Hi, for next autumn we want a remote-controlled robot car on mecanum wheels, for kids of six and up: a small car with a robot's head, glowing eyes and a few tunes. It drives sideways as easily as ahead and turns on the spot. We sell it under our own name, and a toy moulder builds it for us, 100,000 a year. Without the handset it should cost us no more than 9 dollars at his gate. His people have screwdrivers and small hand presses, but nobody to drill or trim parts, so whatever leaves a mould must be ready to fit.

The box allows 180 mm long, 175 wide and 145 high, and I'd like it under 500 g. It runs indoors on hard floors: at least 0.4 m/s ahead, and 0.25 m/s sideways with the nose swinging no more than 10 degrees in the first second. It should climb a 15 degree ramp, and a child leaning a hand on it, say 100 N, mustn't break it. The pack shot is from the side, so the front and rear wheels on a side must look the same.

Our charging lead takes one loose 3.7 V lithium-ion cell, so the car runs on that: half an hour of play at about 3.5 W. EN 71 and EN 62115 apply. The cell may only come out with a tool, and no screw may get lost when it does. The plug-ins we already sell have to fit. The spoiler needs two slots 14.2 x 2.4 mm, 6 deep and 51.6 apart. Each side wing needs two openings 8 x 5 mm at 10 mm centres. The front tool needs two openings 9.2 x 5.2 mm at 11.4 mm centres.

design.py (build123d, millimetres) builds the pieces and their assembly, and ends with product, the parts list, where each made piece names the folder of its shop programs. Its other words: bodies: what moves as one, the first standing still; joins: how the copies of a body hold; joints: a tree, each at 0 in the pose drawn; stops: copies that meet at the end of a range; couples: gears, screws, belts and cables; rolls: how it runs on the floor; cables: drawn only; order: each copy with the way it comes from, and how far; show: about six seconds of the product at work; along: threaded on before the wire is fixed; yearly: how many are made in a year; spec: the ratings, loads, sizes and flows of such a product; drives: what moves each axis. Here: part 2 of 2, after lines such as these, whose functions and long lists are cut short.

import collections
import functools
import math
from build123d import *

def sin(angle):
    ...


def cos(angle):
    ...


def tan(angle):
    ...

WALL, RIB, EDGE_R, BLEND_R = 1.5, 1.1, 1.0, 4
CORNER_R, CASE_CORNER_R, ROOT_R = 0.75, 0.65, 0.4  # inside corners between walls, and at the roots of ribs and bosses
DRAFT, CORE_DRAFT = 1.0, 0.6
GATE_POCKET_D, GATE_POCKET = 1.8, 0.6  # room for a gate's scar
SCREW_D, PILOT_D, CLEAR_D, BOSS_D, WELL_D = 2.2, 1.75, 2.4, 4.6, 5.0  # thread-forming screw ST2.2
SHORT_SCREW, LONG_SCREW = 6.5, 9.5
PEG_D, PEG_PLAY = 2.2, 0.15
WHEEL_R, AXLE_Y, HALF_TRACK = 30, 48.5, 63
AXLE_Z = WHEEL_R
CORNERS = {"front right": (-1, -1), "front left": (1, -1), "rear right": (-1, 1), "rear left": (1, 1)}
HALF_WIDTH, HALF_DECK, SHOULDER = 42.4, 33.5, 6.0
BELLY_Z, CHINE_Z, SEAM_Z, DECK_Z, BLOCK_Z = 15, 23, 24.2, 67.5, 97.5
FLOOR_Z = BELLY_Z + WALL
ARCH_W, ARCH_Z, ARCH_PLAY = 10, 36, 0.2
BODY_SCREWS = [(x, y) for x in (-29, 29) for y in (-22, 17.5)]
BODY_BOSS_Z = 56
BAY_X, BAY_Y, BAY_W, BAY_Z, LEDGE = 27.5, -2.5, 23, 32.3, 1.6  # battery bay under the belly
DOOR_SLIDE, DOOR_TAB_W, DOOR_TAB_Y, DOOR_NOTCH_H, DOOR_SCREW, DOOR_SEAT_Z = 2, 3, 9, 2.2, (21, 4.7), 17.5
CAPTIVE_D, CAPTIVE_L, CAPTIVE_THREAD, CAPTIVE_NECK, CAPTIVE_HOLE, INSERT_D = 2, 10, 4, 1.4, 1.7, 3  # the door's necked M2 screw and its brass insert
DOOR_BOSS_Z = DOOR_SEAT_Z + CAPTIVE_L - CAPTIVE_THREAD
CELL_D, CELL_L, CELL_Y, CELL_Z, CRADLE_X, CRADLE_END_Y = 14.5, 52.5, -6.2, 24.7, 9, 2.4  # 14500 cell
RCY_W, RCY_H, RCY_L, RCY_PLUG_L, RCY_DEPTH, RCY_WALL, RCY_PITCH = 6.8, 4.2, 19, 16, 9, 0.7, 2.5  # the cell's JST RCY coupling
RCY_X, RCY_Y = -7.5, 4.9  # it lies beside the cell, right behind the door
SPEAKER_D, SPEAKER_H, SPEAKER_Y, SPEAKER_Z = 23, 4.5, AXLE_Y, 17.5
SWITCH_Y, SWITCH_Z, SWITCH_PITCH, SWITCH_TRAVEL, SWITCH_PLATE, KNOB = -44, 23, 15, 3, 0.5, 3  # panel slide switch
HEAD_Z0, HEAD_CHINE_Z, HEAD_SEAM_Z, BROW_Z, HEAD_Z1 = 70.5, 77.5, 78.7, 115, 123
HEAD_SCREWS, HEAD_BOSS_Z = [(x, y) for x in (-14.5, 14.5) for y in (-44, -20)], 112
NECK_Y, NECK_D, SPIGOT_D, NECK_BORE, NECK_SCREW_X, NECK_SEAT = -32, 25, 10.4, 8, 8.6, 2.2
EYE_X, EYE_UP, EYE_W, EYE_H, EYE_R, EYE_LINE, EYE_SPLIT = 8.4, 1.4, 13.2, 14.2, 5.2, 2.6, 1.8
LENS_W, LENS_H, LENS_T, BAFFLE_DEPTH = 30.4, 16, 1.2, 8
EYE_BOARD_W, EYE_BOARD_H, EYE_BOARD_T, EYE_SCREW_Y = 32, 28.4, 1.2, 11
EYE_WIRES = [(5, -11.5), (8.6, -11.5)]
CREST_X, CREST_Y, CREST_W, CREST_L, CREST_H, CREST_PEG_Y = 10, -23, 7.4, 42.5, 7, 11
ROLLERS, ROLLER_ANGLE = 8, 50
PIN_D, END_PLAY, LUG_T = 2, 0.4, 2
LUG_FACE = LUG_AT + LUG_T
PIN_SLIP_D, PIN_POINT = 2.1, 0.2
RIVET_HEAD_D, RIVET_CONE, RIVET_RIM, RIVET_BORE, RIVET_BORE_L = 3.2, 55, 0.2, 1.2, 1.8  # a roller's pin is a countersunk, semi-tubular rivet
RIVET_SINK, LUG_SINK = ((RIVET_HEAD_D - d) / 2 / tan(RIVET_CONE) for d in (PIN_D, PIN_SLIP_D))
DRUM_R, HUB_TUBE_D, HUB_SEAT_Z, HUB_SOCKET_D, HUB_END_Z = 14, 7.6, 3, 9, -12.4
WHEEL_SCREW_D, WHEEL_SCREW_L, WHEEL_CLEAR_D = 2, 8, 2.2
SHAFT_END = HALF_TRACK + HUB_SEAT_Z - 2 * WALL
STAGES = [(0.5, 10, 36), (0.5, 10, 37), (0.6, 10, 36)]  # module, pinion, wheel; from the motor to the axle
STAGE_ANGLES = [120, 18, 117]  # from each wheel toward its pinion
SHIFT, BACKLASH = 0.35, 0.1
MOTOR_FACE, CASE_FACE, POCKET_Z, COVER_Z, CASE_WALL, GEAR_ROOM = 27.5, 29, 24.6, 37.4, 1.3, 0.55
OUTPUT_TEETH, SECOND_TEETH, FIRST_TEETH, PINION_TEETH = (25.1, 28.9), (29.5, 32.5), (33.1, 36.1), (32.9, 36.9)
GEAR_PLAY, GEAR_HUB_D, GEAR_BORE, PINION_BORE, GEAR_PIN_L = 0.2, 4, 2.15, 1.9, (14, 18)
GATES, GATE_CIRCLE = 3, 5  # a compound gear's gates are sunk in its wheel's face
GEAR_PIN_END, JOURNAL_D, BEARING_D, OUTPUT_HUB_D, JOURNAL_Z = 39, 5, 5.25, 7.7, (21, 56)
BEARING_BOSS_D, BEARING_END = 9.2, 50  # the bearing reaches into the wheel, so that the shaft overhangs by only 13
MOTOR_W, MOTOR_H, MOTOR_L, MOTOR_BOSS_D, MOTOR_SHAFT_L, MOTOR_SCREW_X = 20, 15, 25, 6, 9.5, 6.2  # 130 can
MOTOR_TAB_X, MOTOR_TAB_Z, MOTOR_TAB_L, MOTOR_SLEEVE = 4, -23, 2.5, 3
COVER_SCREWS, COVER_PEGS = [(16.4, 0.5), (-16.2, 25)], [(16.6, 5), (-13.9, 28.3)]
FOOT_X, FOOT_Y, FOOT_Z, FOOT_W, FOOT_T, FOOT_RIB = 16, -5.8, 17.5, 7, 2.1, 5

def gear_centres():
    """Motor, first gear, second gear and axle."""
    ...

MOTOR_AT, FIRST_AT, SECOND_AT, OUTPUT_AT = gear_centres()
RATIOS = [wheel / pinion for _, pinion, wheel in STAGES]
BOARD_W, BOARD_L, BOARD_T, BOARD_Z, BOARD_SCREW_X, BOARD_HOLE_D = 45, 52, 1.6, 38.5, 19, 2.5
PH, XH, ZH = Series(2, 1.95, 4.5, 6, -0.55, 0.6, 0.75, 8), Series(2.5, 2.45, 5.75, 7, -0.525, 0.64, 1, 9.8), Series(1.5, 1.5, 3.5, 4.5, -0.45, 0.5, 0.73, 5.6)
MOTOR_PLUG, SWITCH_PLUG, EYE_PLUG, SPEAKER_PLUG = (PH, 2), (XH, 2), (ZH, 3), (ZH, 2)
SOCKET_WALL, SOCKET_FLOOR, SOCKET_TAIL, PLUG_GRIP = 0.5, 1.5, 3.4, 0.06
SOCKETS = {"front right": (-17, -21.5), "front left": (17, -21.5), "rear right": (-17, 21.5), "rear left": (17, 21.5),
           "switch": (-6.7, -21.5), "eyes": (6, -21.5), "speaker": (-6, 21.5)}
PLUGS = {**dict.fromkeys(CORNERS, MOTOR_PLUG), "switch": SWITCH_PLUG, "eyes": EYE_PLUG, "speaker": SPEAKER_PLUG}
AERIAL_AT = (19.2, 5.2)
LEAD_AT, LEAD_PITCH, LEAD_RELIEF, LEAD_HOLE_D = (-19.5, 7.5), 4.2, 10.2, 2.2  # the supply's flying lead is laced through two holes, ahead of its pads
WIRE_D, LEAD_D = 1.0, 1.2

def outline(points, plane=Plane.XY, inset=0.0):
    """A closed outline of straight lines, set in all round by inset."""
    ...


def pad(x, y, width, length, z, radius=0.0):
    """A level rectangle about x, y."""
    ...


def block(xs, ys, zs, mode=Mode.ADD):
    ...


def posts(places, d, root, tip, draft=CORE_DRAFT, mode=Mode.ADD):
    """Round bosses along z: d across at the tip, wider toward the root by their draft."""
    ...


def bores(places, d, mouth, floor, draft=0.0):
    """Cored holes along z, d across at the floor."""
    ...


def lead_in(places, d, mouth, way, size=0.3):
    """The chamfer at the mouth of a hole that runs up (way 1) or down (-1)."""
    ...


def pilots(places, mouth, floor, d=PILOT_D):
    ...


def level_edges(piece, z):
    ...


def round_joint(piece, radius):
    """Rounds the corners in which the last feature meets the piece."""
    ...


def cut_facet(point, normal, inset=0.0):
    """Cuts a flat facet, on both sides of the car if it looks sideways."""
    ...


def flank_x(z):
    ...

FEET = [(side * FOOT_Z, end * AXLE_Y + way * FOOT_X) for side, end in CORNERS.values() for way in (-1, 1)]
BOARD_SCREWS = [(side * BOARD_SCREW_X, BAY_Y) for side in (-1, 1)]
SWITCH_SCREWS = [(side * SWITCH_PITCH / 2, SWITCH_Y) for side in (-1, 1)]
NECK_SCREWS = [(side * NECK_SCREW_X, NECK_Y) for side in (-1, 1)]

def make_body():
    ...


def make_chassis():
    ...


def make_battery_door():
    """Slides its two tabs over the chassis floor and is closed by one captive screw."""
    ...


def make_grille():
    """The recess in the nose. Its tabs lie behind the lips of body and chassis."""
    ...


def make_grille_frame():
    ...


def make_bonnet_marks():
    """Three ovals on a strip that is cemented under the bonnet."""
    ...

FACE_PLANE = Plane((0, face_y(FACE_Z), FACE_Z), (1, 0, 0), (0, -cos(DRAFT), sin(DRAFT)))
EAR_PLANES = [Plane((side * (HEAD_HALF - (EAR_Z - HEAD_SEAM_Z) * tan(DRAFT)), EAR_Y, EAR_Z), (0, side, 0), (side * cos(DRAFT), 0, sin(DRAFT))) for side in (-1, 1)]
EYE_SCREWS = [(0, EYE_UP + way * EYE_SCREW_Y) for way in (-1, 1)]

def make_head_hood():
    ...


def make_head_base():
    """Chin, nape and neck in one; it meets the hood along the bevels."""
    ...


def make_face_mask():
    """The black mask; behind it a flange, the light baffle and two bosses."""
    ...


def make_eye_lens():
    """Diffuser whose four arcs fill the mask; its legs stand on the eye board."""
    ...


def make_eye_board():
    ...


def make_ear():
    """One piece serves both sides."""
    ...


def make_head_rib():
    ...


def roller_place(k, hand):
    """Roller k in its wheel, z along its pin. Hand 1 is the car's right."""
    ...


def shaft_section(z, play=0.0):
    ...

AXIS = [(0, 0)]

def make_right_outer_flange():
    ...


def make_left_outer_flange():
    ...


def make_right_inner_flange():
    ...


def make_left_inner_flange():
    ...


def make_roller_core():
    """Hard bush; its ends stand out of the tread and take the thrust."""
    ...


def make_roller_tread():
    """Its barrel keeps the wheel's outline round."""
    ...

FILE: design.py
def rivet_section(tail):
    """Half the section of a roller's pin, from its head down to tail, and from there back into its hollow."""
    top, floor = LUG_FACE + RIVET_RIM, RIVET_BORE_L - LUG_FACE
    return [(0, top), (RIVET_HEAD_D / 2, top), (RIVET_HEAD_D / 2, LUG_FACE), (PIN_D / 2, LUG_FACE - RIVET_SINK), *tail, (RIVET_BORE / 2, floor), (0, floor)]


def make_roller_pin():
    """Its head lies in the outer lug and its hollow tail is flared into the inner one, so that it ties the two together."""
    end = -LUG_FACE - RIVET_RIM
    flare = [(PIN_D / 2, RIVET_SINK - LUG_FACE), (RIVET_HEAD_D / 2, -LUG_FACE), (RIVET_HEAD_D / 2, end), ((RIVET_BORE + RIVET_HEAD_D - PIN_D) / 2, end), (RIVET_BORE / 2, end + RIVET_SINK)]
    with BuildPart() as pin:
        revolve(outline(rivet_section(flare), Plane.XZ), Axis.Z)
    return pin.part


# ======== Drives

def tip_radius(module, teeth, shift):
    return module * (teeth / 2 + 0.95 + shift)


def teeth_section(stage, wheel, z):
    """Involute teeth at 20 degrees, one of them on +x. The pinion is shifted out, its wheel in."""
    module, teeth, shift = STAGES[stage][0], STAGES[stage][2 if wheel else 1], -SHIFT if wheel else SHIFT
    pitch = module * teeth / 2
    base, root, tip = pitch * cos(20), pitch - module * (1.25 - shift), tip_radius(module, teeth, shift)
    involute = lambda r: math.degrees(math.tan(a := math.acos(min(base / r, 1))) - a)
    thickness = module * (math.pi / 2 + 2 * shift * tan(20)) - BACKLASH / 2
    half = lambda r: math.degrees(thickness / 2 / pitch) + involute(pitch) - involute(r)
    at = lambda r, angle: (r * cos(angle), r * sin(angle))
    start = max(base, root)
    with BuildSketch(Plane.XY.offset(z)) as sketch:
        with BuildLine():
            for middle in (k * 360 / teeth for k in range(teeth)):
                for side in (-1, 1):
                    ThreePointArc(*(at(r, middle + side * half(r)) for r in (start, 0.55 * start + 0.45 * tip, tip)))
                    if start > root:
                        Line(at(root, middle + side * half(start)), at(start, middle + side * half(start)))
                Line(at(tip, middle - half(tip)), at(tip, middle + half(tip)))
                Line(at(root, middle + half(start)), at(root, middle + 360 / teeth - half(start)))
        make_face()
    return sketch.sketch


def make_pinion():
    """Pressed onto the knurl of the motor's shaft."""
    with BuildPart() as pinion:
        extrude(teeth_section(0, False, PINION_TEETH[0]), PINION_TEETH[1] - PINION_TEETH[0])
        bores(AXIS, PINION_BORE, *PINION_TEETH)
        lead_in(AXIS, PINION_BORE, PINION_TEETH[0], 1, 0.15)
    return pinion.part


GEAR_GATES = [(GATE_CIRCLE * cos(k * 360 / GATES), GATE_CIRCLE * sin(k * 360 / GATES)) for k in range(GATES)]


def compound_gear(stage, wheel, floor):
    """The wheel of one stage with the pinion of the next, which reaches down toward floor."""
    with BuildPart() as gear:
        extrude(teeth_section(stage, True, wheel[0]), wheel[1] - wheel[0])
        extrude(teeth_section(stage + 1, False, wheel[0]), floor + 2 * GEAR_PLAY - wheel[0])
        posts(AXIS, GEAR_HUB_D, wheel[0], floor + GEAR_PLAY, 0)
        bores(AXIS, GEAR_BORE, wheel[0] - 2, wheel[1])
        bores(AXIS, GEAR_BORE, floor, wheel[0] - 2, CORE_DRAFT)
        bores(GEAR_GATES, GATE_POCKET_D, wheel[1], wheel[1] - GATE_POCKET, 20)
    return gear.part


def make_first_gear():
    return compound_gear(0, FIRST_TEETH, CASE_FACE)


def make_second_gear():
    return compound_gear(1, SECOND_TEETH, POCKET_Z)


def make_output_gear():
    """Moulded round the wheel's shaft, with its gates in the dished face; the hub's two shoulders take the side thrust."""
    with BuildPart() as gear:
        extrude(teeth_section(2, True, OUTPUT_TEETH[0]), OUTPUT_TEETH[1] - OUTPUT_TEETH[0])
        for face, floor in ((OUTPUT_TEETH[0], OUTPUT_TEETH[0] + 0.9), (OUTPUT_TEETH[1], OUTPUT_TEETH[1] - 0.9)):
            bores(AXIS, 16, face, floor, 10)
        posts(AXIS, OUTPUT_HUB_D, OUTPUT_TEETH[0] + 1, POCKET_Z + GEAR_PLAY, 0)
        posts(AXIS, OUTPUT_HUB_D - 0.2, OUTPUT_TEETH[1] - 1, COVER_Z - GEAR_PLAY)
        bores(AXIS, JOURNAL_D, POCKET_Z, COVER_Z)
    return gear.part


def make_wheel_shaft():
    """Steel; its knurl, by which the gear grips it, is drawn smooth. The wheel sits on its flats and is screwed to its end."""
    with BuildPart() as shaft:
        posts(AXIS, JOURNAL_D, *JOURNAL_Z, 0)
        extrude(shaft_section(JOURNAL_Z[1]), SHAFT_END - JOURNAL_Z[1])
        chamfer(shaft.edges().group_by(Axis.Z)[0], 0.3)
        chamfer(shaft.faces().sort_by(Axis.Z)[-1].edges(), 0.3)
        bores(AXIS, WHEEL_SCREW_D, SHAFT_END, SHAFT_END - WHEEL_SCREW_L + 2)
    return shaft.part


def gear_room(z, grow=0.0):
    """The room round the whole train: the hull of the gears' tips and the motor screws' heads."""
    circles = [(at, tip_radius(module, wheel, -SHIFT) + GEAR_ROOM) for at, (module, _, wheel) in zip((FIRST_AT, SECOND_AT, OUTPUT_AT), STAGES)]
    circles[1:1] = [((MOTOR_AT[0] + way * MOTOR_SCREW_X, MOTOR_AT[1]), 3.8) for way in (1, -1)]
    normals = [math.degrees(math.atan2(b[1] - a[1], b[0] - a[0]) - math.acos((p - q) / math.dist(a, b))) for (a, p), (b, q) in zip(circles, circles[1:] + circles[:1])]
    on = lambda k, angle: (circles[k][0][0] + (circles[k][1] + grow) * cos(angle), circles[k][0][1] + (circles[k][1] + grow) * sin(angle))
    with BuildSketch(Plane.XY.offset(z)) as sketch:
        with BuildLine():
            for k, angle in enumerate(normals):
                ThreePointArc(on(k, normals[k - 1]), on(k, angle - (angle - normals[k - 1]) % 360 / 2), on(k, angle))
                Line(on(k, angle), on((k + 1) % len(circles), angle))
        make_face()
    return sketch.sketch


def case_ears(z):
    """The pads that carry the cover's screws and pegs."""
    with BuildSketch(Plane.XY.offset(z)) as sketch:
        for screw, peg in zip(COVER_SCREWS, COVER_PEGS):
            for place in (screw, peg):
                with Locations(Pos(*place) * Rot(0, 0, math.degrees(math.atan2(12 - place[1], -place[0]))) * Pos(3, 0)):
                    SlotOverall(6 + BOSS_D + 0.6, BOSS_D + 0.6)
    return sketch.sketch


def can_section(z, grow=0.0, at=(0, 0)):
    with BuildSketch(Plane.XY.offset(z)) as sketch:
        with Locations(at):
            Circle(MOTOR_W / 2 + grow)
            Rectangle(2 * MOTOR_W, MOTOR_H + 2 * grow, mode=Mode.INTERSECT)
    return sketch.sketch


MOTOR_SCREWS = [(MOTOR_AT[0] + way * MOTOR_SCREW_X, MOTOR_AT[1]) for way in (-1, 1)]
GEAR_PINS = list(zip((FIRST_AT, SECOND_AT), GEAR_PIN_L))
POCKETS = [(OUTPUT_AT, tip_radius(STAGES[2][0], STAGES[2][2], -SHIFT) + GEAR_ROOM), (SECOND_AT, tip_radius(*STAGES[2][:2], SHIFT) + GEAR_ROOM)]


def make_gear_case():
    """The motor plate with the output gear's pocket and two feet; the same piece at all four wheels."""
    back = POCKET_Z - CASE_WALL
    with BuildPart() as case:
        for section in (gear_room(MOTOR_FACE, CASE_WALL), case_ears(MOTOR_FACE), can_section(MOTOR_FACE, RIB + 0.2, MOTOR_AT), pad(0, FOOT_Y + FOOT_RIB / 2, 2 * FOOT_X + FOOT_W, FOOT_RIB, MOTOR_FACE)):
            extrude(section, CASE_FACE - MOTOR_FACE)
        extrude(can_section(MOTOR_FACE, RIB + 0.1, MOTOR_AT), -MOTOR_SLEEVE, taper=DRAFT)
        for at, r in POCKETS:
            posts([at], 2 * (r + CASE_WALL - 0.15), MOTOR_FACE, back, DRAFT)
        posts(AXIS, BEARING_BOSS_D - 0.6, back, JOURNAL_Z[0] - 0.5)
        posts(COVER_SCREWS, BOSS_D, MOTOR_FACE, back - 1)
        for at, length in GEAR_PINS:
            posts([at], BOSS_D - 0.4, MOTOR_FACE, GEAR_PIN_END - length - RIB)
        for side in (-1, 1):
            width, length = FOOT_W, MOTOR_FACE - FOOT_Z + FOOT_W / 2
            extrude(pad(side * FOOT_X, FOOT_Y + FOOT_T / 2, width, FOOT_T, MOTOR_FACE), -length, taper=CORE_DRAFT)
            extrude(pad(side * (FOOT_X - width / 2), FOOT_Y + FOOT_T / 2, width, FOOT_T, MOTOR_FACE), back - MOTOR_FACE, taper=CORE_DRAFT)
            extrude(pad(side * (FOOT_X - width / 2), FOOT_Y + FOOT_RIB / 2, WALL, FOOT_RIB, MOTOR_FACE), -length, taper=CORE_DRAFT)
            with Locations((side * FOOT_X, FOOT_Y, FOOT_Z)):
                Cylinder(CLEAR_D / 2, 3 * FOOT_T, rotation=(90, 0, 0), mode=Mode.SUBTRACT)
        extrude(can_section(MOTOR_FACE - 2 * MOTOR_SLEEVE, 0.15, MOTOR_AT), 2 * MOTOR_SLEEVE, taper=DRAFT, mode=Mode.SUBTRACT)
        for at, r in POCKETS:
            bores([at], 2 * r - 0.2, CASE_FACE, POCKET_Z, DRAFT)
        fillet(level_edges(case, POCKET_Z), CASE_CORNER_R)
        bores(AXIS, BEARING_D - 0.05, POCKET_Z, JOURNAL_Z[0] - 0.5, CORE_DRAFT)
        bores([MOTOR_AT], MOTOR_BOSS_D + 0.1, CASE_FACE, MOTOR_FACE)
        bores(MOTOR_SCREWS, 2.2, CASE_FACE, MOTOR_FACE)
        for (at, length), mouth in zip(GEAR_PINS, (CASE_FACE, POCKET_Z)):
            bores([at], PIN_D, mouth, GEAR_PIN_END - length, CORE_DRAFT)
            lead_in([at], PIN_SLIP_D, mouth, -1)
        pilots(COVER_SCREWS, CASE_FACE, back - 1)
        posts(COVER_PEGS, PEG_D - 0.4, CASE_FACE, CASE_FACE + WALL, 0)
    return case.part


def cover_hull(inset=0.0):
    with BuildPart() as hull:
        extrude(gear_room(CASE_FACE, CASE_WALL - inset), COVER_Z + CASE_WALL - inset - CASE_FACE, taper=CORE_DRAFT)
        cut_facet((0, -6.9, COVER_Z + CASE_WALL), (0, BELLY_Z - CHINE_Z - 0.9, HALF_WIDTH - HALF_DECK - 0.9), inset)  # clears the chassis' bevel
        fillet(hull.edges().filter_by(lambda e: e.bounding_box().min.Z > CASE_FACE + 0.1), CASE_CORNER_R + CASE_WALL - inset)
    return hull.part


def make_gear_cover():
    outside = COVER_Z + CASE_WALL
    with BuildPart() as cover:
        add(cover_hull())
        extrude(case_ears(CASE_FACE), WALL)
        add(cover_hull(CASE_WALL), mode=Mode.SUBTRACT)
        # A collar over the bearing stands under the body's arch and carries the wheel's load into it
        crown, flank = [(0, ARCH_Z - AXLE_Z - 0.1)], flank_x(ARCH_Z + ARCH_W / 2) - 0.1
        posts(crown, ARCH_W - 2 * ARCH_PLAY, outside - 0.5, flank)
        bores(crown, ARCH_W - 2 * (ARCH_PLAY + CASE_WALL), flank, outside, CORE_DRAFT)
        posts(AXIS, BEARING_BOSS_D - 0.1, outside - 0.5, BEARING_END)
        roof = cover.faces().filter_by(Plane.XY).filter_by_position(Axis.Z, outside - 0.1, outside + 0.1).sort_by(SortBy.AREA)[-1]
        fillet(roof.inner_wires().edges(), ROOT_R)
        bores(AXIS, BEARING_D - 0.05, COVER_Z, BEARING_END, CORE_DRAFT)
        lead_in(AXIS, BEARING_D + 0.2, COVER_Z, 1, 0.15)
        pins = [at for at, _ in GEAR_PINS]
        posts(pins, BOSS_D - 0.4, outside, GEAR_PIN_END + RIB)
        # A boss round each pin reaches down to its gear and takes the thrust, inside the ring of gates
        for at, (_, face) in zip(pins, (FIRST_TEETH, SECOND_TEETH)):
            posts([at], GEAR_HUB_D, COVER_Z + 0.5, face + GEAR_PLAY)
            round_joint(cover, ROOT_R)
            bores([at], PIN_SLIP_D, face + GEAR_PLAY, GEAR_PIN_END + GEAR_PLAY)
            lead_in([at], PIN_SLIP_D, face + GEAR_PLAY, 1)
        bores(COVER_SCREWS, CLEAR_D, CASE_FACE, CASE_FACE + WALL)
        bores(COVER_PEGS, PEG_D - 0.4 + PEG_PLAY, CASE_FACE, CASE_FACE + WALL)
    return cover.part


# ======== Main board and bought parts

def pole_xs(series, poles):
    return [(k - (poles - 1) / 2) * series.pitch for k in range(poles)]


def make_main_board():
    with BuildPart() as board:
        extrude(pad(0, 0, BOARD_W, BOARD_L, 0, 2), BOARD_T)
        bores([(x, 0) for x, _ in BOARD_SCREWS], BOARD_HOLE_D, 0, BOARD_T)
        for name, (x, y) in SOCKETS.items():
            bores([(x + pole_x, y) for pole_x in pole_xs(*PLUGS[name])], PLUGS[name][0].hole, 0, BOARD_T)
        bores([(LEAD_AT[0], LEAD_AT[1] + way * LEAD_PITCH / 2) for way in (-1, 1)], LEAD_HOLE_D, 0, BOARD_T)
    return board.part


def make_motor_can():
    with BuildPart() as can:
        extrude(can_section(0), -MOTOR_L)
        posts(AXIS, 10, -MOTOR_L, -MOTOR_L - 2, 0)
        posts(AXIS, MOTOR_BOSS_D, 0, 1.6, 0)
        for way in (-1, 1):
            block((way * MOTOR_TAB_X - 0.8, way * MOTOR_TAB_X + 0.8), (-MOTOR_H / 2 - MOTOR_TAB_L, 0), (MOTOR_TAB_Z - 0.15, MOTOR_TAB_Z + 0.15))
        bores(AXIS, PIN_D + 0.1, 1.6, -MOTOR_L)
        bores([(-MOTOR_SCREW_X, 0), (MOTOR_SCREW_X, 0)], 2, 0, -3.5)
    return can.part


def make_motor_rotor():
    """The shaft alone, its knurl drawn smooth; the armature's mass is counted with the can."""
    with BuildPart() as rotor:
        posts(AXIS, PIN_D, -MOTOR_L + 0.1, MOTOR_SHAFT_L, 0)
    return rotor.part


def pan_head_screw(d, length, head_d, head_h, point):
    with BuildPart() as screw:
        tip = d / 10 if point > 1 else d / 2 - point
        revolve(outline([(0, -length), (tip, -length), (d / 2, point - length), (d / 2, 0), (head_d / 2, 0), (head_d / 2, head_h / 2), (head_d / 3, head_h), (0, head_h)], Plane.XZ), Axis.Z)
        for width, depth in ((d, d / 4), (d / 4, d)):
            extrude(pad(0, 0, width, depth, head_h), -head_h / 2, mode=Mode.SUBTRACT)
    return screw.part


def make_short_screw():
    return pan_head_screw(SCREW_D, SHORT_SCREW, 4.2, 1.8, 1.75)


def make_long_screw():
    return pan_head_screw(SCREW_D, LONG_SCREW, 4.2, 1.8, 1.75)


def make_wheel_screw():
    return pan_head_screw(WHEEL_SCREW_D, WHEEL_SCREW_L, 4, 1.6, 0.25)


def make_motor_screw():
    return pan_head_screw(2, 4, 4, 1.6, 0.25)


def make_door_screw():
    """Captive screw: its shank is necked between head and thread."""
    with BuildPart() as screw:
        add(pan_head_screw(CAPTIVE_D, CAPTIVE_L, 4, 1.6, 0.25))
        with BuildSketch():
            Circle(CAPTIVE_D)
            Circle(CAPTIVE_NECK / 2, mode=Mode.SUBTRACT)
        extrude(amount=CAPTIVE_THREAD - CAPTIVE_L, mode=Mode.SUBTRACT)
    return screw.part


def make_door_insert():
    with BuildPart() as insert:
        posts(AXIS, INSERT_D, 0, -CAPTIVE_THREAD, 0)
        bores(AXIS, CAPTIVE_D, 0, -CAPTIVE_THREAD)
    return insert.part


def dowel(length):
    with BuildPart() as pin:
        posts(AXIS, PIN_D, 0, length, 0)
        chamfer(pin.edges().filter_by(GeomType.CIRCLE), PIN_POINT)
    return pin.part


def make_first_pin():
    return dowel(GEAR_PIN_L[0])


def make_second_pin():
    return dowel(GEAR_PIN_L[1])


def jst_socket(series, poles):
    """An upright JST header; the slot in one wall keys the plug."""
    width = (poles - 1) * series.pitch + 2 * series.end
    with BuildPart() as socket:
        extrude(pad(0, series.offset, width, series.depth, 0), series.height)
        extrude(pad(0, series.offset, width - 2 * SOCKET_WALL, series.depth - 2 * SOCKET_WALL, series.height), SOCKET_FLOOR - series.height, mode=Mode.SUBTRACT)
        extrude(pad(0, series.offset - series.depth / 2, 1.2, 2, series.height), SOCKET_FLOOR - series.height, mode=Mode.SUBTRACT)
        posts([(x, 0) for x in pole_xs(series, poles)], series.pin, 0, -SOCKET_TAIL, 0)
    return socket.part


def jst_plug(series, poles):
    width = (poles - 1) * series.pitch + 2 * series.end
    with BuildPart() as plug:
        extrude(pad(0, series.offset, width - 2 * SOCKET_WALL + PLUG_GRIP, series.depth - 2 * SOCKET_WALL - 0.1, SOCKET_FLOOR), series.height - SOCKET_FLOOR)
        extrude(pad(0, series.offset + 0.6 - series.depth / 2, 1, 1, SOCKET_FLOOR + 1), series.height - SOCKET_FLOOR - 1)
        extrude(pad(0, series.offset, width - 0.1, series.depth, series.height), series.top - series.height)
    return plug.part


def make_socket():
    """JST B2B-PH-K, for a motor."""
    return jst_socket(*MOTOR_PLUG)


def make_plug():
    """JST PHR-2."""
    return jst_plug(*MOTOR_PLUG)


def make_switch_socket():
    """JST B2B-XH-A."""
    return jst_socket(*SWITCH_PLUG)


def make_switch_plug():
    """JST XHP-2."""
    return jst_plug(*SWITCH_PLUG)


def make_eye_socket():
    """JST B3B-ZR-3.4."""
    return jst_socket(*EYE_PLUG)


def make_eye_plug():
    """JST ZHR-3; it passes through the neck."""
    return jst_plug(*EYE_PLUG)


def make_speaker_socket():
    """JST B2B-ZR-3.4."""
    return jst_socket(*SPEAKER_PLUG)


def make_speaker_plug():
    """JST ZHR-2."""
    return jst_plug(*SPEAKER_PLUG)


def rcy_section(x, inset):
    """The coupling's outline across x; two bevelled corners key it."""
    y, z, bevel = RCY_W / 2 - inset, RCY_H / 2 - inset, 0.8
    return outline([(-y, -z), (y, -z), (y, z - bevel), (y - bevel, z), (bevel - y, z), (-y, z - bevel)], Plane.YZ.offset(x))


def make_cell_socket():
    """JST SYR-02T, on the car's flying lead; its mouth is at x = 0."""
    with BuildPart() as socket:
        extrude(rcy_section(0, 0), RCY_L)
        extrude(rcy_section(0, RCY_WALL), RCY_DEPTH, mode=Mode.SUBTRACT)
    return socket.part


def make_cell_plug():
    """JST SYP-02T, on the cell's lead."""
    with BuildPart() as plug:
        extrude(rcy_section(RCY_DEPTH, RCY_WALL - PLUG_GRIP / 3), -RCY_PLUG_L)
    return plug.part


def make_cell():
    with BuildPart() as cell:
        Cylinder(CELL_D / 2, CELL_L, rotation=(0, 90, 0))
        fillet(cell.edges().filter_by(GeomType.CIRCLE), 0.8)
    return cell.part


def make_cell_pad():
    """Foam on the door that presses the cell into its cradles: 1.5 free, 1 fitted, and drawn between the two."""
    with BuildPart() as foam:
        extrude(pad(0, 0, 24, 6, 0), 1.2)
    return foam.part


def make_speaker():
    with BuildPart() as speaker:
        posts(AXIS, SPEAKER_D, 0, 2.5, 0)
        posts(AXIS, 11, 2.5, SPEAKER_H, 0)
        bores(AXIS, 10, 0, 1, 78)
        for way in (-1, 1):
            extrude(pad(way * 2, -8, 1.6, 2.4, 2.5), 0.4)
    return speaker.part


def make_switch_case():
    with BuildPart() as case:
        extrude(pad(0, 0, SWITCH_PITCH + 4.5, 5.8, 0, 1), SWITCH_PLATE)
        extrude(pad(0, 0, 10.4, 5.8, 0), 5.5)
        for x in (-3, 0, 3):
            extrude(pad(x, 0, 0.5, 1.6, 5.5), 3)
        extrude(pad(0, 0, KNOB + SWITCH_TRAVEL, KNOB + 0.2, 0), SWITCH_PLATE, mode=Mode.SUBTRACT)
        extrude(pad(0, 0, KNOB + SWITCH_TRAVEL + 3, KNOB + 1.2, SWITCH_PLATE), 3, mode=Mode.SUBTRACT)
        bores([(x, 0) for x, _ in SWITCH_SCREWS], CLEAR_D, 0, SWITCH_PLATE)
    return case.part


def make_switch_slider():
    with BuildPart() as slider:
        extrude(pad(0, 0, KNOB, KNOB, SWITCH_PLATE + 0.05), BELLY_Z - SWITCH_Z - 2)
        extrude(pad(0, 0, KNOB + 2.8, KNOB + 1, SWITCH_PLATE + 0.05), 2.9)
    return slider.part


# ======== Places

def gear_phases():
    """The angles of pinion, first, second and output gear at which all teeth mesh."""
    phases = [0]
    for (_, pinion, wheel), angle in zip(STAGES[::-1], STAGE_ANGLES[::-1]):
        phases.insert(0, angle + 180 + 180 / pinion - (phases[0] - angle) * wheel / pinion)
    return phases


# Both wheels of one side have the same hand. The car is still holonomic, and the controller mixes the wheels' speeds so
# (front right, front left, rear right, rear left): ahead + + + +, to the left - + - +, anticlockwise on the spot in the
# proportion 22 : -22 : 104 : -104. In a slide the front pair bears all the side load, so equal voltages would turn the car.
# The controller therefore sets speeds: from each shunt it adds nine tenths of the drop in that motor's winding, and it slides
# at 0.28 m/s, reached in 0.3 s, so that the front pair has voltage in hand. On a draggy floor the rear pair then gets two thirds of the
# front's voltage, and with a roller drag of 0 to 0.15 the heading would drift 2 to 16 degrees a second, so the controller steers the nose back
# by the yaw-rate sensor. Changing the front wheels over gives the usual X.
DRIVES = [Location(Plane((0, end * AXLE_Y, AXLE_Z), (0, side, 0), (side, 0, 0))) for side, end in CORNERS.values()]
WHEELS = [drive * Pos(0, 0, HALF_TRACK) for drive in DRIVES]
HANDS = [-side for side, _ in CORNERS.values()]
ROLLER_PLACES = [wheel * roller_place(k, hand) for wheel, hand in zip(WHEELS, HANDS) for k in range(ROLLERS)]
TRAIN = [Pos(*at) * Rot(0, 0, phase) for at, phase in zip(gear_centres(), gear_phases())]
OVER = Rot(180, 0, 0)
FACE = Location(FACE_PLANE)
EYE_BOARD = FACE * Pos(0, EYE_UP, -BAFFLE_DEPTH - EYE_BOARD_T)
BOARD = Pos(0, BAY_Y, BOARD_Z)
SOCKET_PLACES = {name: BOARD * Pos(x, y, BOARD_T) for name, (x, y) in SOCKETS.items()}
COUPLING = Pos(RCY_X, RCY_Y, FLOOR_Z + RCY_H / 2)
SHORT_SCREWS = {
    **{f"cover {name}": [drive * Pos(*at, CASE_FACE + WALL) for at in COVER_SCREWS] for name, drive in zip(CORNERS, DRIVES)},
    "eye board": [FACE * Pos(*at, -BAFFLE_DEPTH - EYE_BOARD_T) * OVER for at in EYE_SCREWS],
    "board": [Pos(*at, BOARD_Z + BOARD_T) for at in BOARD_SCREWS],
    "switch": [Pos(*at, SWITCH_Z + SWITCH_PLATE) for at in SWITCH_SCREWS],
    "feet": [Pos(*at, AXLE_Z + FOOT_Y + FOOT_T - (MOTOR_FACE - FOOT_Z) * tan(CORE_DRAFT) + 0.03) for at in FEET]}
LONG_SCREWS = {
    "head": [Pos(*at, HEAD_BOSS_Z - WALL) * OVER for at in HEAD_SCREWS],
    "neck": [Pos(*at, DECK_Z - NECK_SEAT) * OVER for at in NECK_SCREWS],
    "body": [Pos(*at, BODY_BOSS_Z - WALL) * OVER for at in BODY_SCREWS]}

if __name__ == "__main__":
    ear, head_rib, socket, plug = make_ear(), make_head_rib(), make_socket(), make_plug()
    right_outer, left_outer, right_inner, left_inner = make_right_outer_flange(), make_left_outer_flange(), make_right_inner_flange(), make_left_inner_flange()
    core, tread, pin = make_roller_core(), make_roller_tread(), make_roller_pin()
    case, cover, can, rotor = make_gear_case(), make_gear_cover(), make_motor_can(), make_motor_rotor()
    pinion, first, second, output, shaft = make_pinion(), make_first_gear(), make_second_gear(), make_output_gear(), make_wheel_shaft()
    first_pin, second_pin = make_first_pin(), make_second_pin()
    short_screw, long_screw, wheel_screw, motor_screw = make_short_screw(), make_long_screw(), make_wheel_screw(), make_motor_screw()
    assembly = Compound(children=[
        Location() * make_chassis(),  # Chassis-1
        Location() * make_body(),  # Body-1
        Location() * make_battery_door(),  # Battery door-1
        Location() * make_grille(),  # Grille-1
        Location() * make_grille_frame(),  # Grille frame-1
        Location() * make_bonnet_marks(),  # Bonnet marks-1
        Location() * make_head_hood(),  # Head hood-1
        Location() * make_head_base(),  # Head base-1
        FACE * make_face_mask(),  # Face mask-1
        FACE * make_eye_lens(),  # Eye lens-1
        EYE_BOARD * make_eye_board(),  # Eye board-1
        *[Location(plane) * ear for plane in EAR_PLANES],  # Ear
        *[Pos(x, CREST_Y, HEAD_Z1) * head_rib for x in (-CREST_X, CREST_X)],  # Head rib
        *[wheel * right_outer for wheel in WHEELS[0::2]],  # Right outer flange
        *[wheel * left_outer for wheel in WHEELS[1::2]],  # Left outer flange
        *[wheel * OVER * right_inner for wheel in WHEELS[0::2]],  # Right inner flange
        *[wheel * OVER * left_inner for wheel in WHEELS[1::2]],  # Left inner flange
        *[place * core for place in ROLLER_PLACES],  # Roller core
        *[place * tread for place in ROLLER_PLACES],  # Roller tread
        *[place * pin for place in ROLLER_PLACES],  # Roller pin
        *[drive * case for drive in DRIVES],  # Gear case
        *[drive * cover for drive in DRIVES],  # Gear cover
        *[drive * Pos(*MOTOR_AT, MOTOR_FACE) * can for drive in DRIVES],  # Motor can
        *[drive * Pos(*MOTOR_AT, MOTOR_FACE) * rotor for drive in DRIVES],  # Motor rotor
        *[drive * TRAIN[0] * pinion for drive in DRIVES],  # Pinion
        *[drive * TRAIN[1] * first for drive in DRIVES],  # First gear
        *[drive * TRAIN[2] * second for drive in DRIVES],  # Second gear
        *[drive * TRAIN[3] * output for drive in DRIVES],  # Output gear
        *[drive * TRAIN[3] * shaft for drive in DRIVES],  # Wheel shaft
        *[drive * Pos(*FIRST_AT, GEAR_PIN_END - GEAR_PIN_L[0]) * first_pin for drive in DRIVES],  # First pin
        *[drive * Pos(*SECOND_AT, GEAR_PIN_END - GEAR_PIN_L[1]) * second_pin for drive in DRIVES],  # Second pin
        *[drive * Pos(*at, CASE_FACE) * motor_screw for drive in DRIVES for at in MOTOR_SCREWS],  # Motor screw
        BOARD * make_main_board(),  # Main board-1
        *[SOCKET_PLACES[corner] * socket for corner in CORNERS],  # Socket
        *[SOCKET_PLACES[corner] * plug for corner in CORNERS],  # Plug
        SOCKET_PLACES["switch"] * make_switch_socket(),  # Switch socket-1
        SOCKET_PLACES["switch"] * make_switch_plug(),  # Switch plug-1
        SOCKET_PLACES["eyes"] * make_eye_socket(),  # Eye socket-1
        SOCKET_PLACES["eyes"] * make_eye_plug(),  # Eye plug-1
        SOCKET_PLACES["speaker"] * make_speaker_socket(),  # Speaker socket-1
        SOCKET_PLACES["speaker"] * make_speaker_plug(),  # Speaker plug-1
        Pos(0, CELL_Y, CELL_Z) * make_cell(),  # Cell-1
        Pos(0, CELL_Y, FLOOR_Z) * make_cell_pad(),  # Cell pad-1
        COUPLING * make_cell_socket(),  # Cell socket-1
        COUPLING * make_cell_plug(),  # Cell plug-1
        Pos(*DOOR_SCREW, DOOR_BOSS_Z) * OVER * make_door_insert(),  # Door insert-1
        Pos(*DOOR_SCREW, DOOR_SEAT_Z) * OVER * make_door_screw(),  # Door screw-1
        Pos(0, SPEAKER_Y, SPEAKER_Z) * make_speaker(),  # Speaker-1

        Pos(0, SWITCH_Y, SWITCH_Z) * make_switch_case(),  # Switch case-1
        Pos(SWITCH_TRAVEL / 2, SWITCH_Y, SWITCH_Z) * make_switch_slider(),  # Switch slider-1
        *[place * short_screw for places in SHORT_SCREWS.values() for place in places],  # Short screw
        *[place * long_screw for places in LONG_SCREWS.values() for place in places],  # Long screw
        *[wheel * Pos(0, 0, HUB_SEAT_Z) * wheel_screw for wheel in WHEELS],  # Wheel screw
    ])

# ======== Wiring
# Supply: one protected 14500 cell, 3.7 V (4.2 V full) 500 mAh, which is taken out for charging. It plugs into a 3 A socket on a flying
#   24 AWG lead, 50 long, which hangs out of the open bay and is soldered to J1. Then comes the resettable fuse F1 (holds 2 A, against shorts).
# Rail VM, 3.7 V, behind F1: about 1 A in driving, and 2.3 A at most, on a full cell with all motors starting, reversing or stalled and with light and sound on.
# Rail VCC, 3.7 V, 0.22 A at most, from VM through the 0.5 A slide switch on J2: the controller U1, eyes, speaker, and the bridges' wake pins.
#   With the switch off the bridges are shut and draw microamperes. Rail 3V0, 3.0 V, 21 mA, from VCC through U3: the radio U2 and the yaw-rate sensor U6.
# Motors: 7.5 ohms, 0.5 A and 1.8 mN m each at stall, by 26 AWG pairs and 2 A plugs. The dual bridges U4 (J3 front right, J4 front left) and
#   U5 (J5 rear right, J6 rear left) have dead time and a thermal cut-out, and limit each motor to 0.2 V / 0.39 ohms = 0.51 A.
#   U1 reads each motor's shunt, and cuts a motor that has drawn over 0.35 A for 1 s until the stick is let go, so that no can takes more than 0.9 W.
#   The bridges brake by shorting; U1 stops them 0.5 s after the signal is lost and when the cell runs low.
# Eyes: 90 mA at most, switched by Q1, on J7, up the neck. Speaker: 32 ohms behind 15 ohms, 90 mA at most, switched by Q2, on J8.
# Plugs: JST PH for the motors, all with one pin-out; XH for the switch; ZH of three poles for the eyes, and of two for the speaker.

UP, DOWN = (0, 0, 1), (0, 0, -1)
PLUG_Z = BOARD_Z + BOARD_T + PH.top


def wire(colour, *points, d=WIRE_D):
    return {"d": d, "finish": f"{colour} plastic", "through": [["chassis", list(at), list(way)] for at, way in points]}


def pole(name, way):
    """Where a wire leaves the first (way -1) or the last pole of that plug."""
    series, poles = PLUGS[name]
    return SOCKETS[name][0] + way * pole_xs(series, poles)[-1], BAY_Y + SOCKETS[name][1] + series.offset, BOARD_Z + BOARD_T + series.top


def wiring():
    wires = []
    for way, colour in ((-1, "red"), (1, "black")):
        for (name, (side, end)), drive in zip(CORNERS.items(), DRIVES):
            x, y, z = pole(name, way)
            tab = (drive * Pos(MOTOR_AT[0] + way * end * MOTOR_TAB_X, MOTOR_AT[1] - MOTOR_H / 2 - MOTOR_TAB_L + 0.7, MOTOR_FACE + MOTOR_TAB_Z + 0.15)).position
            wires.append(wire(colour, ((x, y, z), UP), ((x, y + end * 4, PLUG_Z + 4), (0, end, 0)), ((x, y + end * 8, PLUG_Z + 0.5), (0, end * 0.3, -1)),
                              ((x, end * 36.5, tab.Z - 2), (0, end, 0)), ((x, tab.Y - end * 5, tab.Z - 2), (0, end, 0)), ((x - side * 5, tab.Y, tab.Z - 1), (-side, 0, 0.2)), (tab, (-side, 0, 0))))
        x, y, z = pole("switch", way)
        terminal = ((way - 1) * SWITCH_TRAVEL / 2, SWITCH_Y, SWITCH_Z + 8.5)
        wires.append(wire(colour, ((x, y, z), UP), ((x, y - 4, z + 4), (0, -1, 0)), ((x + 1, y - 8.5, PLUG_Z - 1), (0.3, -0.3, -1)),
                          ((terminal[0] - 1, SWITCH_Y + 4, terminal[2] + 7), (0.4, -1, -0.8)), (terminal, DOWN)))
        x, y, z = pole("speaker", way)
        wires.append(wire(colour, ((x, y, z), UP), ((x, y + 5, z + 5), (0, 1, 0)), ((x + 1, y + 11, PLUG_Z - 4), (0.2, 0.4, -1)), ((way * 2, SPEAKER_Y - 8, SPEAKER_Z + 2.9), DOWN)))
        x, y, z = pole("eyes", way)
        eye_pad = (EYE_BOARD * Pos(*EYE_WIRES[way > 0])).position
        # The eyes' lead lies in a loop, so that the body can be lifted clear before it is unplugged
        wires.append(wire(colour, ((x, y, z), UP), ((x + 2, y + 8, PLUG_Z + 7), (0.3, 1, 0)), ((x + 4, y + 28, PLUG_Z + 8), (0, 1, 0)),
                          ((5, y + 34 + way, PLUG_Z + 9), (-1, 0, 0.2)), ((-way, y + 28, PLUG_Z + 10.5), (0, -1, 0)),
                          ((-way, y + 6, PLUG_Z + 10.5), (0, -1, 0)), ((-way, NECK_Y, DECK_Z - 3), UP), ((0, NECK_Y + way, HEAD_Z0 + 6), UP),
                          ((eye_pad.X - 1, eye_pad.Y + 6, eye_pad.Z), (0.3, -1, 0)), (eye_pad, (0, -1, 0))))
        # Both leads of the coupling are folded beside the cell, so that it comes out of the bay to be pulled apart
        y, low, high, fore, aft = RCY_Y + way * RCY_PITCH / 2, FLOOR_Z + RCY_H / 2, BAY_Z - 4.5, (1, 0, 0), (-1, 0, 0)
        fold = (high - low) / 2
        x, hole_y, lane, tail, top = LEAD_AT[0], BAY_Y + LEAD_AT[1] + way * LEAD_PITCH / 2, RCY_Y + 2.1 + 0.7 * way, RCY_X + RCY_L, BOARD_Z + BOARD_T
        wires.append(wire(colour, ((x + LEAD_RELIEF, hole_y, top), UP), ((x + LEAD_RELIEF / 2, hole_y, top + LEAD_RELIEF / 2), aft), ((x, hole_y, top), DOWN), ((x, hole_y, BAY_Z), DOWN),
                          ((x + fold, hole_y, high), fore), ((RCY_X, lane, high), fore), ((tail, lane, high), fore), ((tail + fold, (lane + y) / 2, low + fold), DOWN), ((tail, y, low), aft), d=LEAD_D))
        lane, tail, angle = RCY_Y - 0.9 + 0.7 * way, RCY_X + RCY_DEPTH - RCY_PLUG_L, 45 - 5 * way
        on_cell = lambda x, r: (x, CELL_Y + r * cos(angle), CELL_Z + r * sin(angle))
        wires.append(wire(colour, (on_cell(CELL_L / 2 - 1, CELL_D / 2 + 0.3), aft), (on_cell(CELL_L / 2 - 7, CELL_D / 2 + 0.7), aft), ((CRADLE_X + 1, lane, high - 1.5), aft),
                          ((tail, lane, high - 1.5), aft), ((tail - fold + 0.75, (lane + y) / 2, low + fold - 0.75), DOWN), ((tail, y, low), fore), d=LEAD_D))
    x, y = AERIAL_AT[0], BAY_Y + AERIAL_AT[1]
    return wires + [wire("white", ((x, y, BOARD_Z + BOARD_T), UP), ((x - 2, y + 22, DECK_Z - 7), (0, 1, 0.4)))]  # quarter-wave aerial of stiff wire, free at its end


# ======== The product

def copies(piece, first, count):
    return [f"{piece}-{first + k}" for k in range(count)]


def screws(group):
    piece, groups = ("Short screw", SHORT_SCREWS) if group in SHORT_SCREWS else ("Long screw", LONG_SCREWS)
    return copies(piece, 1 + sum(len(groups[name]) for name in list(groups)[:list(groups).index(group)]), len(groups[group]))


def put(names, way, travel):
    return {"put": [names] if isinstance(names, str) else names, "from": list(way), "travel": travel}


def z_axis(place):
    return Plane(place).z_dir


def made(name, material, finish, **words):
    return {name: {"folder": name.lower().replace(" ", "_"), "material": material, "finish": finish, **words}}


WHITE, ORANGE, BLACK = "#f4f4f4 plastic", "#ff8a00 plastic", "#1c1c1c plastic"
MOTOR, SWITCH = "DC motor 130, 3.7 V 0.5 W, 7200 rpm, 0.5 A stalled, knurled 2 mm shaft", "slide switch SS-12F15, 1 pole, 2 ways, 50 V 0.5 A, with detent, ears at 15 mm"
RATED_TORQUE, STALL_TORQUE, WHEEL_SPEED = 0.025, 0.06, 900  # N m and degrees a second at the wheel: 150 rpm, 0.47 m/s

BOARD_SOCKETS, BOARD_PLUGS = (copies(piece.title(), 1, len(CORNERS)) + [f"{lead} {piece}-1" for lead in ("Switch", "Eye", "Speaker")] for piece in ("socket", "plug"))

bodies, joints, couples, drives, tyres, groups, fitting = {"chassis": ["Chassis-1"]}, [], [], [], [], [], []
joins = [["Grille frame-1", "Grille-1", "glue"], ["Bonnet marks-1", "Body-1", "glue"], ["Cell pad-1", "Battery door-1", "glue"], ["Speaker-1", "Chassis-1", "glue"],
         *([name, "Head hood-1", "glue"] for name in copies("Ear", 1, 2) + copies("Head rib", 1, 2)),
         *([name, "Main board-1", "solder"] for name in BOARD_SOCKETS),
         ["Door insert-1", "Chassis-1", "press"],  # set with heat
         *([plug, socket, "press"] for plug, socket in zip(BOARD_PLUGS, BOARD_SOCKETS)), ["Cell plug-1", "Cell socket-1", "press"]]  # the plugs' friction locks, which a hand undoes
for n, (corner, (side, end)) in enumerate(CORNERS.items(), 1):
    drive, out, back, wheel = DRIVES[n - 1], (side, 0, 0), (-side, 0, 0), f"{corner} wheel"
    outer, inner = (f"{'Right' if side < 0 else 'Left'} {which} flange-{(n + 1) // 2}" for which in ("outer", "inner"))
    numbers = range((n - 1) * ROLLERS + 1, n * ROLLERS + 1)
    train = [f"{corner} rotor", f"{corner} first gear", f"{corner} second gear", wheel]
    gears = [f"{piece}-{n}" for piece in ("Pinion", "First gear", "Second gear", "Output gear")]
    for body, gear, place in reversed(list(zip(train, gears, TRAIN))):
        bodies[body] = [gear]
        joints.append({"name": body, "type": "hinge", "on": "chassis", "moves": body, "at": (drive * place * Pos(0, 0, CASE_FACE)).position, "axis": [1, 0, 0]})
    couples += [{"follows": train[k], "drive": train[k + 1], "ratio": -RATIOS[k], "between": gears[k:k + 2]} for k in (2, 1, 0)]
    bodies[train[0]].append(f"Motor rotor-{n}")
    bodies[wheel] += [f"Wheel shaft-{n}", outer, inner, f"Wheel screw-{n}", *(f"Roller pin-{k}" for k in numbers)]
    drives.append({"joint": wheel, "by": [f"Motor can-{n}", f"Motor rotor-{n}"], "rated": RATED_TORQUE, "peak": STALL_TORQUE, "speed": WHEEL_SPEED, "brake": False})
    tyres.append([wheel, *(f"Roller tread-{k}" for k in numbers)])
    joins += [[gears[0], f"Motor rotor-{n}", "press"], [gears[3], f"Wheel shaft-{n}", "overmould"]]
    steps = [{"put": [inner]}, put(outer, out, 30)]
    for k in numbers:
        place, roller = ROLLER_PLACES[k - 1], f"roller {k}"
        bodies[roller] = [f"Roller core-{k}", f"Roller tread-{k}"]
        joints.append({"name": roller, "type": "hinge", "on": wheel, "moves": roller, "at": place.position, "axis": z_axis(place)})
        joins += [[f"Roller tread-{k}", f"Roller core-{k}", "overmould"], [f"Roller pin-{k}", inner, "stake"]]
        # The tread is moulded round its core, not slid on
        groups.append({"group": roller, "steps": [{"put": [f"Roller core-{k}"]}, put(f"Roller tread-{k}", z_axis(place), 30)]})
        steps += [put(f"@{roller}", Plane(place).x_dir, 20), put(f"Roller pin-{k}", z_axis(place), 40)]
    groups += [{"group": wheel, "steps": steps},
               {"group": f"{corner} shaft", "steps": [{"put": [f"Wheel shaft-{n}"]}, put(gears[3], back, 20)]},  # moulded on, like the treads
               {"group": f"{corner} drive", "steps": [
                   {"put": [f"Gear case-{n}"]}, put([f"Motor can-{n}", f"Motor rotor-{n}"], back, 30), put(copies("Motor screw", 2 * n - 1, 2), out, 15),
                   put(gears[0], out, 15), put([f"First pin-{n}", f"Second pin-{n}"], out, 20), *(put(gear, out, 25) for gear in (f"@{corner} shaft", *gears[2:0:-1])),
                   put(f"Gear cover-{n}", out, 35), put(screws(f"cover {corner}"), out, 20)]}]
    fitting += [put(f"@{wheel}", out, 30), put(f"Wheel screw-{n}", out, 30)]
bodies["switch"] = ["Switch slider-1"]
joints.append({"name": "switch", "type": "slide", "on": "chassis", "moves": "switch", "at": [0, SWITCH_Y, SWITCH_Z], "axis": [1, 0, 0], "range": [-SWITCH_TRAVEL, 0],
               "holds_by": ["Switch slider-1", "Switch case-1"]})
BEHIND = -FACE_PLANE.z_dir

product = {
    "name": "Mecanum-wheel robot car",
    "yearly": 100000,
    "pieces": {
        **made("Chassis", "ABS", WHITE), **made("Body", "ABS", WHITE), **made("Battery door", "ABS", WHITE),
        **made("Grille", "ABS", WHITE), **made("Grille frame", "ABS", ORANGE), **made("Bonnet marks", "ABS", ORANGE),
        **made("Head hood", "ABS", WHITE), **made("Head base", "ABS", WHITE), **made("Ear", "ABS", ORANGE), **made("Head rib", "ABS", ORANGE),
        **made("Face mask", "ABS", "#050505 plastic"), **made("Eye lens", "PC", "#8ff5f5 plastic"),
        **made("Right outer flange", "ABS", BLACK), **made("Left outer flange", "ABS", BLACK),
        **made("Right inner flange", "ABS", BLACK), **made("Left inner flange", "ABS", BLACK),
        **made("Roller core", "PP", WHITE), **made("Roller tread", "TPE", ORANGE), **made("Roller pin", "cold-heading steel C10C", "blackened steel", set=True),
        **made("Gear case", "ABS", BLACK), **made("Gear cover", "ABS", BLACK),
        **made("Pinion", "acetal (POM)", WHITE), **made("First gear", "PA6", "#e8e2cf plastic"),
        **made("Second gear", "acetal (POM)", WHITE), **made("Output gear", "PA6", BLACK),
        **made("Main board", "FR4", "green plastic"), **made("Eye board", "FR4", "green plastic"),
        "Motor can": {"bought": MOTOR, "material": "steel", "finish": "zinc steel", "grams": 13.2,
                      "threads": [{"male": False, "d": 2, "pitch": 0.4, "from": [x, 0, 0], "to": [x, 0, -3.5]} for x in (-MOTOR_SCREW_X, MOTOR_SCREW_X)]},
        "Motor rotor": {"bought": MOTOR, "material": "steel", "finish": "steel", "grams": 0.8},
        "Wheel shaft": {"bought": "turned steel shaft 5 x 42, knurled under the gear, end 4.6 with two flats 3.7 across, M2 thread 6 deep", "material": "steel", "finish": "steel", "grams": 6,
                        "threads": [{"male": False, "d": WHEEL_SCREW_D, "pitch": 0.4, "from": [0, 0, SHAFT_END], "to": [0, 0, SHAFT_END - WHEEL_SCREW_L + 2]}]},
        "First pin": {"bought": f"ISO2338 {PIN_D}x{GEAR_PIN_L[0]}"},
        "Second pin": {"bought": f"ISO2338 {PIN_D}x{GEAR_PIN_L[1]}"},
        "Motor screw": {"bought": "ISO7045 M2x4"},  # locked by a dry nylon patch on the thread
        "Short screw": {"bought": f"TAPPING {SCREW_D}x{SHORT_SCREW}"},
        "Long screw": {"bought": f"TAPPING {SCREW_D}x{LONG_SCREW}"},
        "Wheel screw": {"bought": f"ISO7045 M{WHEEL_SCREW_D}x{WHEEL_SCREW_L}"},  # locked like the motor screws
        "Door screw": {"bought": f"captive pan head screw M{CAPTIVE_D} x {CAPTIVE_L}, cross recess, necked shank, thread {CAPTIVE_THREAD} long", "material": "steel", "finish": "zinc steel", "grams": 0.3,
                       "threads": [{"male": True, "d": CAPTIVE_D, "pitch": 0.4, "from": [0, 0, CAPTIVE_THREAD - CAPTIVE_L], "to": [0, 0, -CAPTIVE_L]}]},
        "Door insert": {"bought": f"INSERT M{CAPTIVE_D}x{CAPTIVE_THREAD}"},
        "Cell socket": {"bought": "socket JST RCY SYR-02T with crimp contacts, 2 poles, 3 A", "material": "PA6", "finish": "red plastic", "grams": 0.5},
        "Cell plug": {"bought": "plug JST RCY SYP-02T with crimp contacts, 2 poles, 3 A", "material": "PA6", "finish": "red plastic", "grams": 0.3},
        "Socket": {"bought": "socket JST B2B-PH-K, 2 poles, 2 A", "material": "PA6", "finish": "#efe9d8 plastic", "grams": 0.15},
        "Plug": {"bought": "plug JST PHR-2 with crimp contacts, 2 A", "material": "PA6", "finish": "white plastic", "grams": 0.12},
        "Switch socket": {"bought": "socket JST B2B-XH-A, 2 poles, 3 A", "material": "PA6", "finish": "#efe9d8 plastic", "grams": 0.25},
        "Switch plug": {"bought": "plug JST XHP-2 with crimp contacts, 3 A", "material": "PA6", "finish": "white plastic", "grams": 0.2},
        "Eye socket": {"bought": "socket JST B3B-ZR-3.4, 3 poles, 1 A", "material": "PA6", "finish": "#efe9d8 plastic", "grams": 0.1},
        "Eye plug": {"bought": "plug JST ZHR-3 with two crimp contacts, 1 A", "material": "PA6", "finish": "white plastic", "grams": 0.08},
        "Speaker socket": {"bought": "socket JST B2B-ZR-3.4, 2 poles, 1 A", "material": "PA6", "finish": "#efe9d8 plastic", "grams": 0.08},
        "Speaker plug": {"bought": "plug JST ZHR-2 with crimp contacts, 1 A", "material": "PA6", "finish": "white plastic", "grams": 0.06},
        "Cell": {"bought": "lithium-ion battery 14500, 3.7 V 500 mAh, 3 A discharge, with protection circuit, PTC and lead", "material": "steel", "finish": "blue plastic", "grams": 18},
        "Cell pad": {"bought": "self-adhesive foam pad 24 x 6 x 1.5", "material": "foam", "finish": "black rubber", "grams": 0.05},
        "Speaker": {"bought": "speaker 23 mm, 32 ohm 0.25 W", "material": "steel", "finish": "zinc steel", "grams": 3},
        "Switch case": {"bought": SWITCH, "material": "steel", "finish": "zinc steel", "grams": 0.9},
        "Switch slider": {"bought": SWITCH, "material": "acetal (POM)", "finish": "black plastic", "grams": 0.2}},
    "bodies": bodies,
    "joins": joins,
    "joints": joints,
    "stops": [{"joint": "switch", "at": at, "between": ["Switch slider-1", "Switch case-1"]} for at in (-SWITCH_TRAVEL, 0)],
    "couples": couples,
    "drives": drives,
    "rolls": {"along": [0, -1, 0], "wheels": tyres},
    "cables": wiring(),
    "order": [
        *groups,
        {"group": "eyes", "steps": [{"put": ["Face mask-1"]}, put("Eye lens-1", BEHIND, 15), put("Eye board-1", BEHIND, 15), put(screws("eye board"), BEHIND, 15)]},
        {"group": "head", "steps": [
            {"put": ["Head hood-1"]}, put(copies("Head rib", 1, 2), UP, 15), *(put(f"Ear-{k}", plane.z_dir, 15) for k, plane in enumerate(EAR_PLANES, 1)),
            {"put": ["@eyes"], "path": [list(BEHIND * 2.5), [0, 0, -50]]}, put("Head base-1", DOWN, 55), put(screws("head"), DOWN, 55)]},
        {"group": "top", "steps": [{"put": ["Body-1"]}, put("Bonnet marks-1", DOWN, 45), put("@head", UP, 40), put(screws("neck"), DOWN, 55)]},
        {"group": "grille", "steps": [{"put": ["Grille-1"]}, put("Grille frame-1", (0, -1, 0), 15)]},
        {"group": "board", "steps": [{"put": ["Main board-1"]}, put(BOARD_SOCKETS, UP, 10)]},
        {"group": "door", "steps": [{"put": ["Battery door-1"]}, put("Cell pad-1", UP, 10)]},
        {"group": "coupling", "steps": [{"put": ["Cell socket-1"]}, put("Cell plug-1", (-1, 0, 0), 15)]},
        {"put": ["Chassis-1"]}, put("Door insert-1", DOWN, 15), put("Speaker-1", UP, 45), put(["Switch case-1", "Switch slider-1"], UP, 45), put(screws("switch"), UP, 45),
        *(put(f"@{corner} drive", UP, 50) for corner in CORNERS), put(screws("feet"), UP, 50),
        put("@board", UP, 40), put(screws("board"), UP, 35), put(BOARD_PLUGS, UP, 25),
        put("@grille", UP, 40), put("@top", UP, 50), put(screws("body"), DOWN, 55), *fitting,
        put("Cell-1", DOWN, 25), put("@coupling", DOWN, 15),
        {"put": ["@door"], "path": [[DOOR_SLIDE, 0, 0], [0, 0, -20]]}, put("Door screw-1", DOWN, 20)],
    "show": [
        {"move": {"switch": -SWITCH_TRAVEL}, "seconds": 0.3},
        {"light": True, "seconds": 0.3},
        {"move": {"roll": 190}, "seconds": 2},
        {"move": {"roll": -95}, "seconds": 2.5},
        {"move": {"roll": 0}, "seconds": 1}],
    "spec": {"size": [156, 162, 130], "grams": 477, "volts": 3.7, "watts": 3.5, "run_hours": 0.5},
}
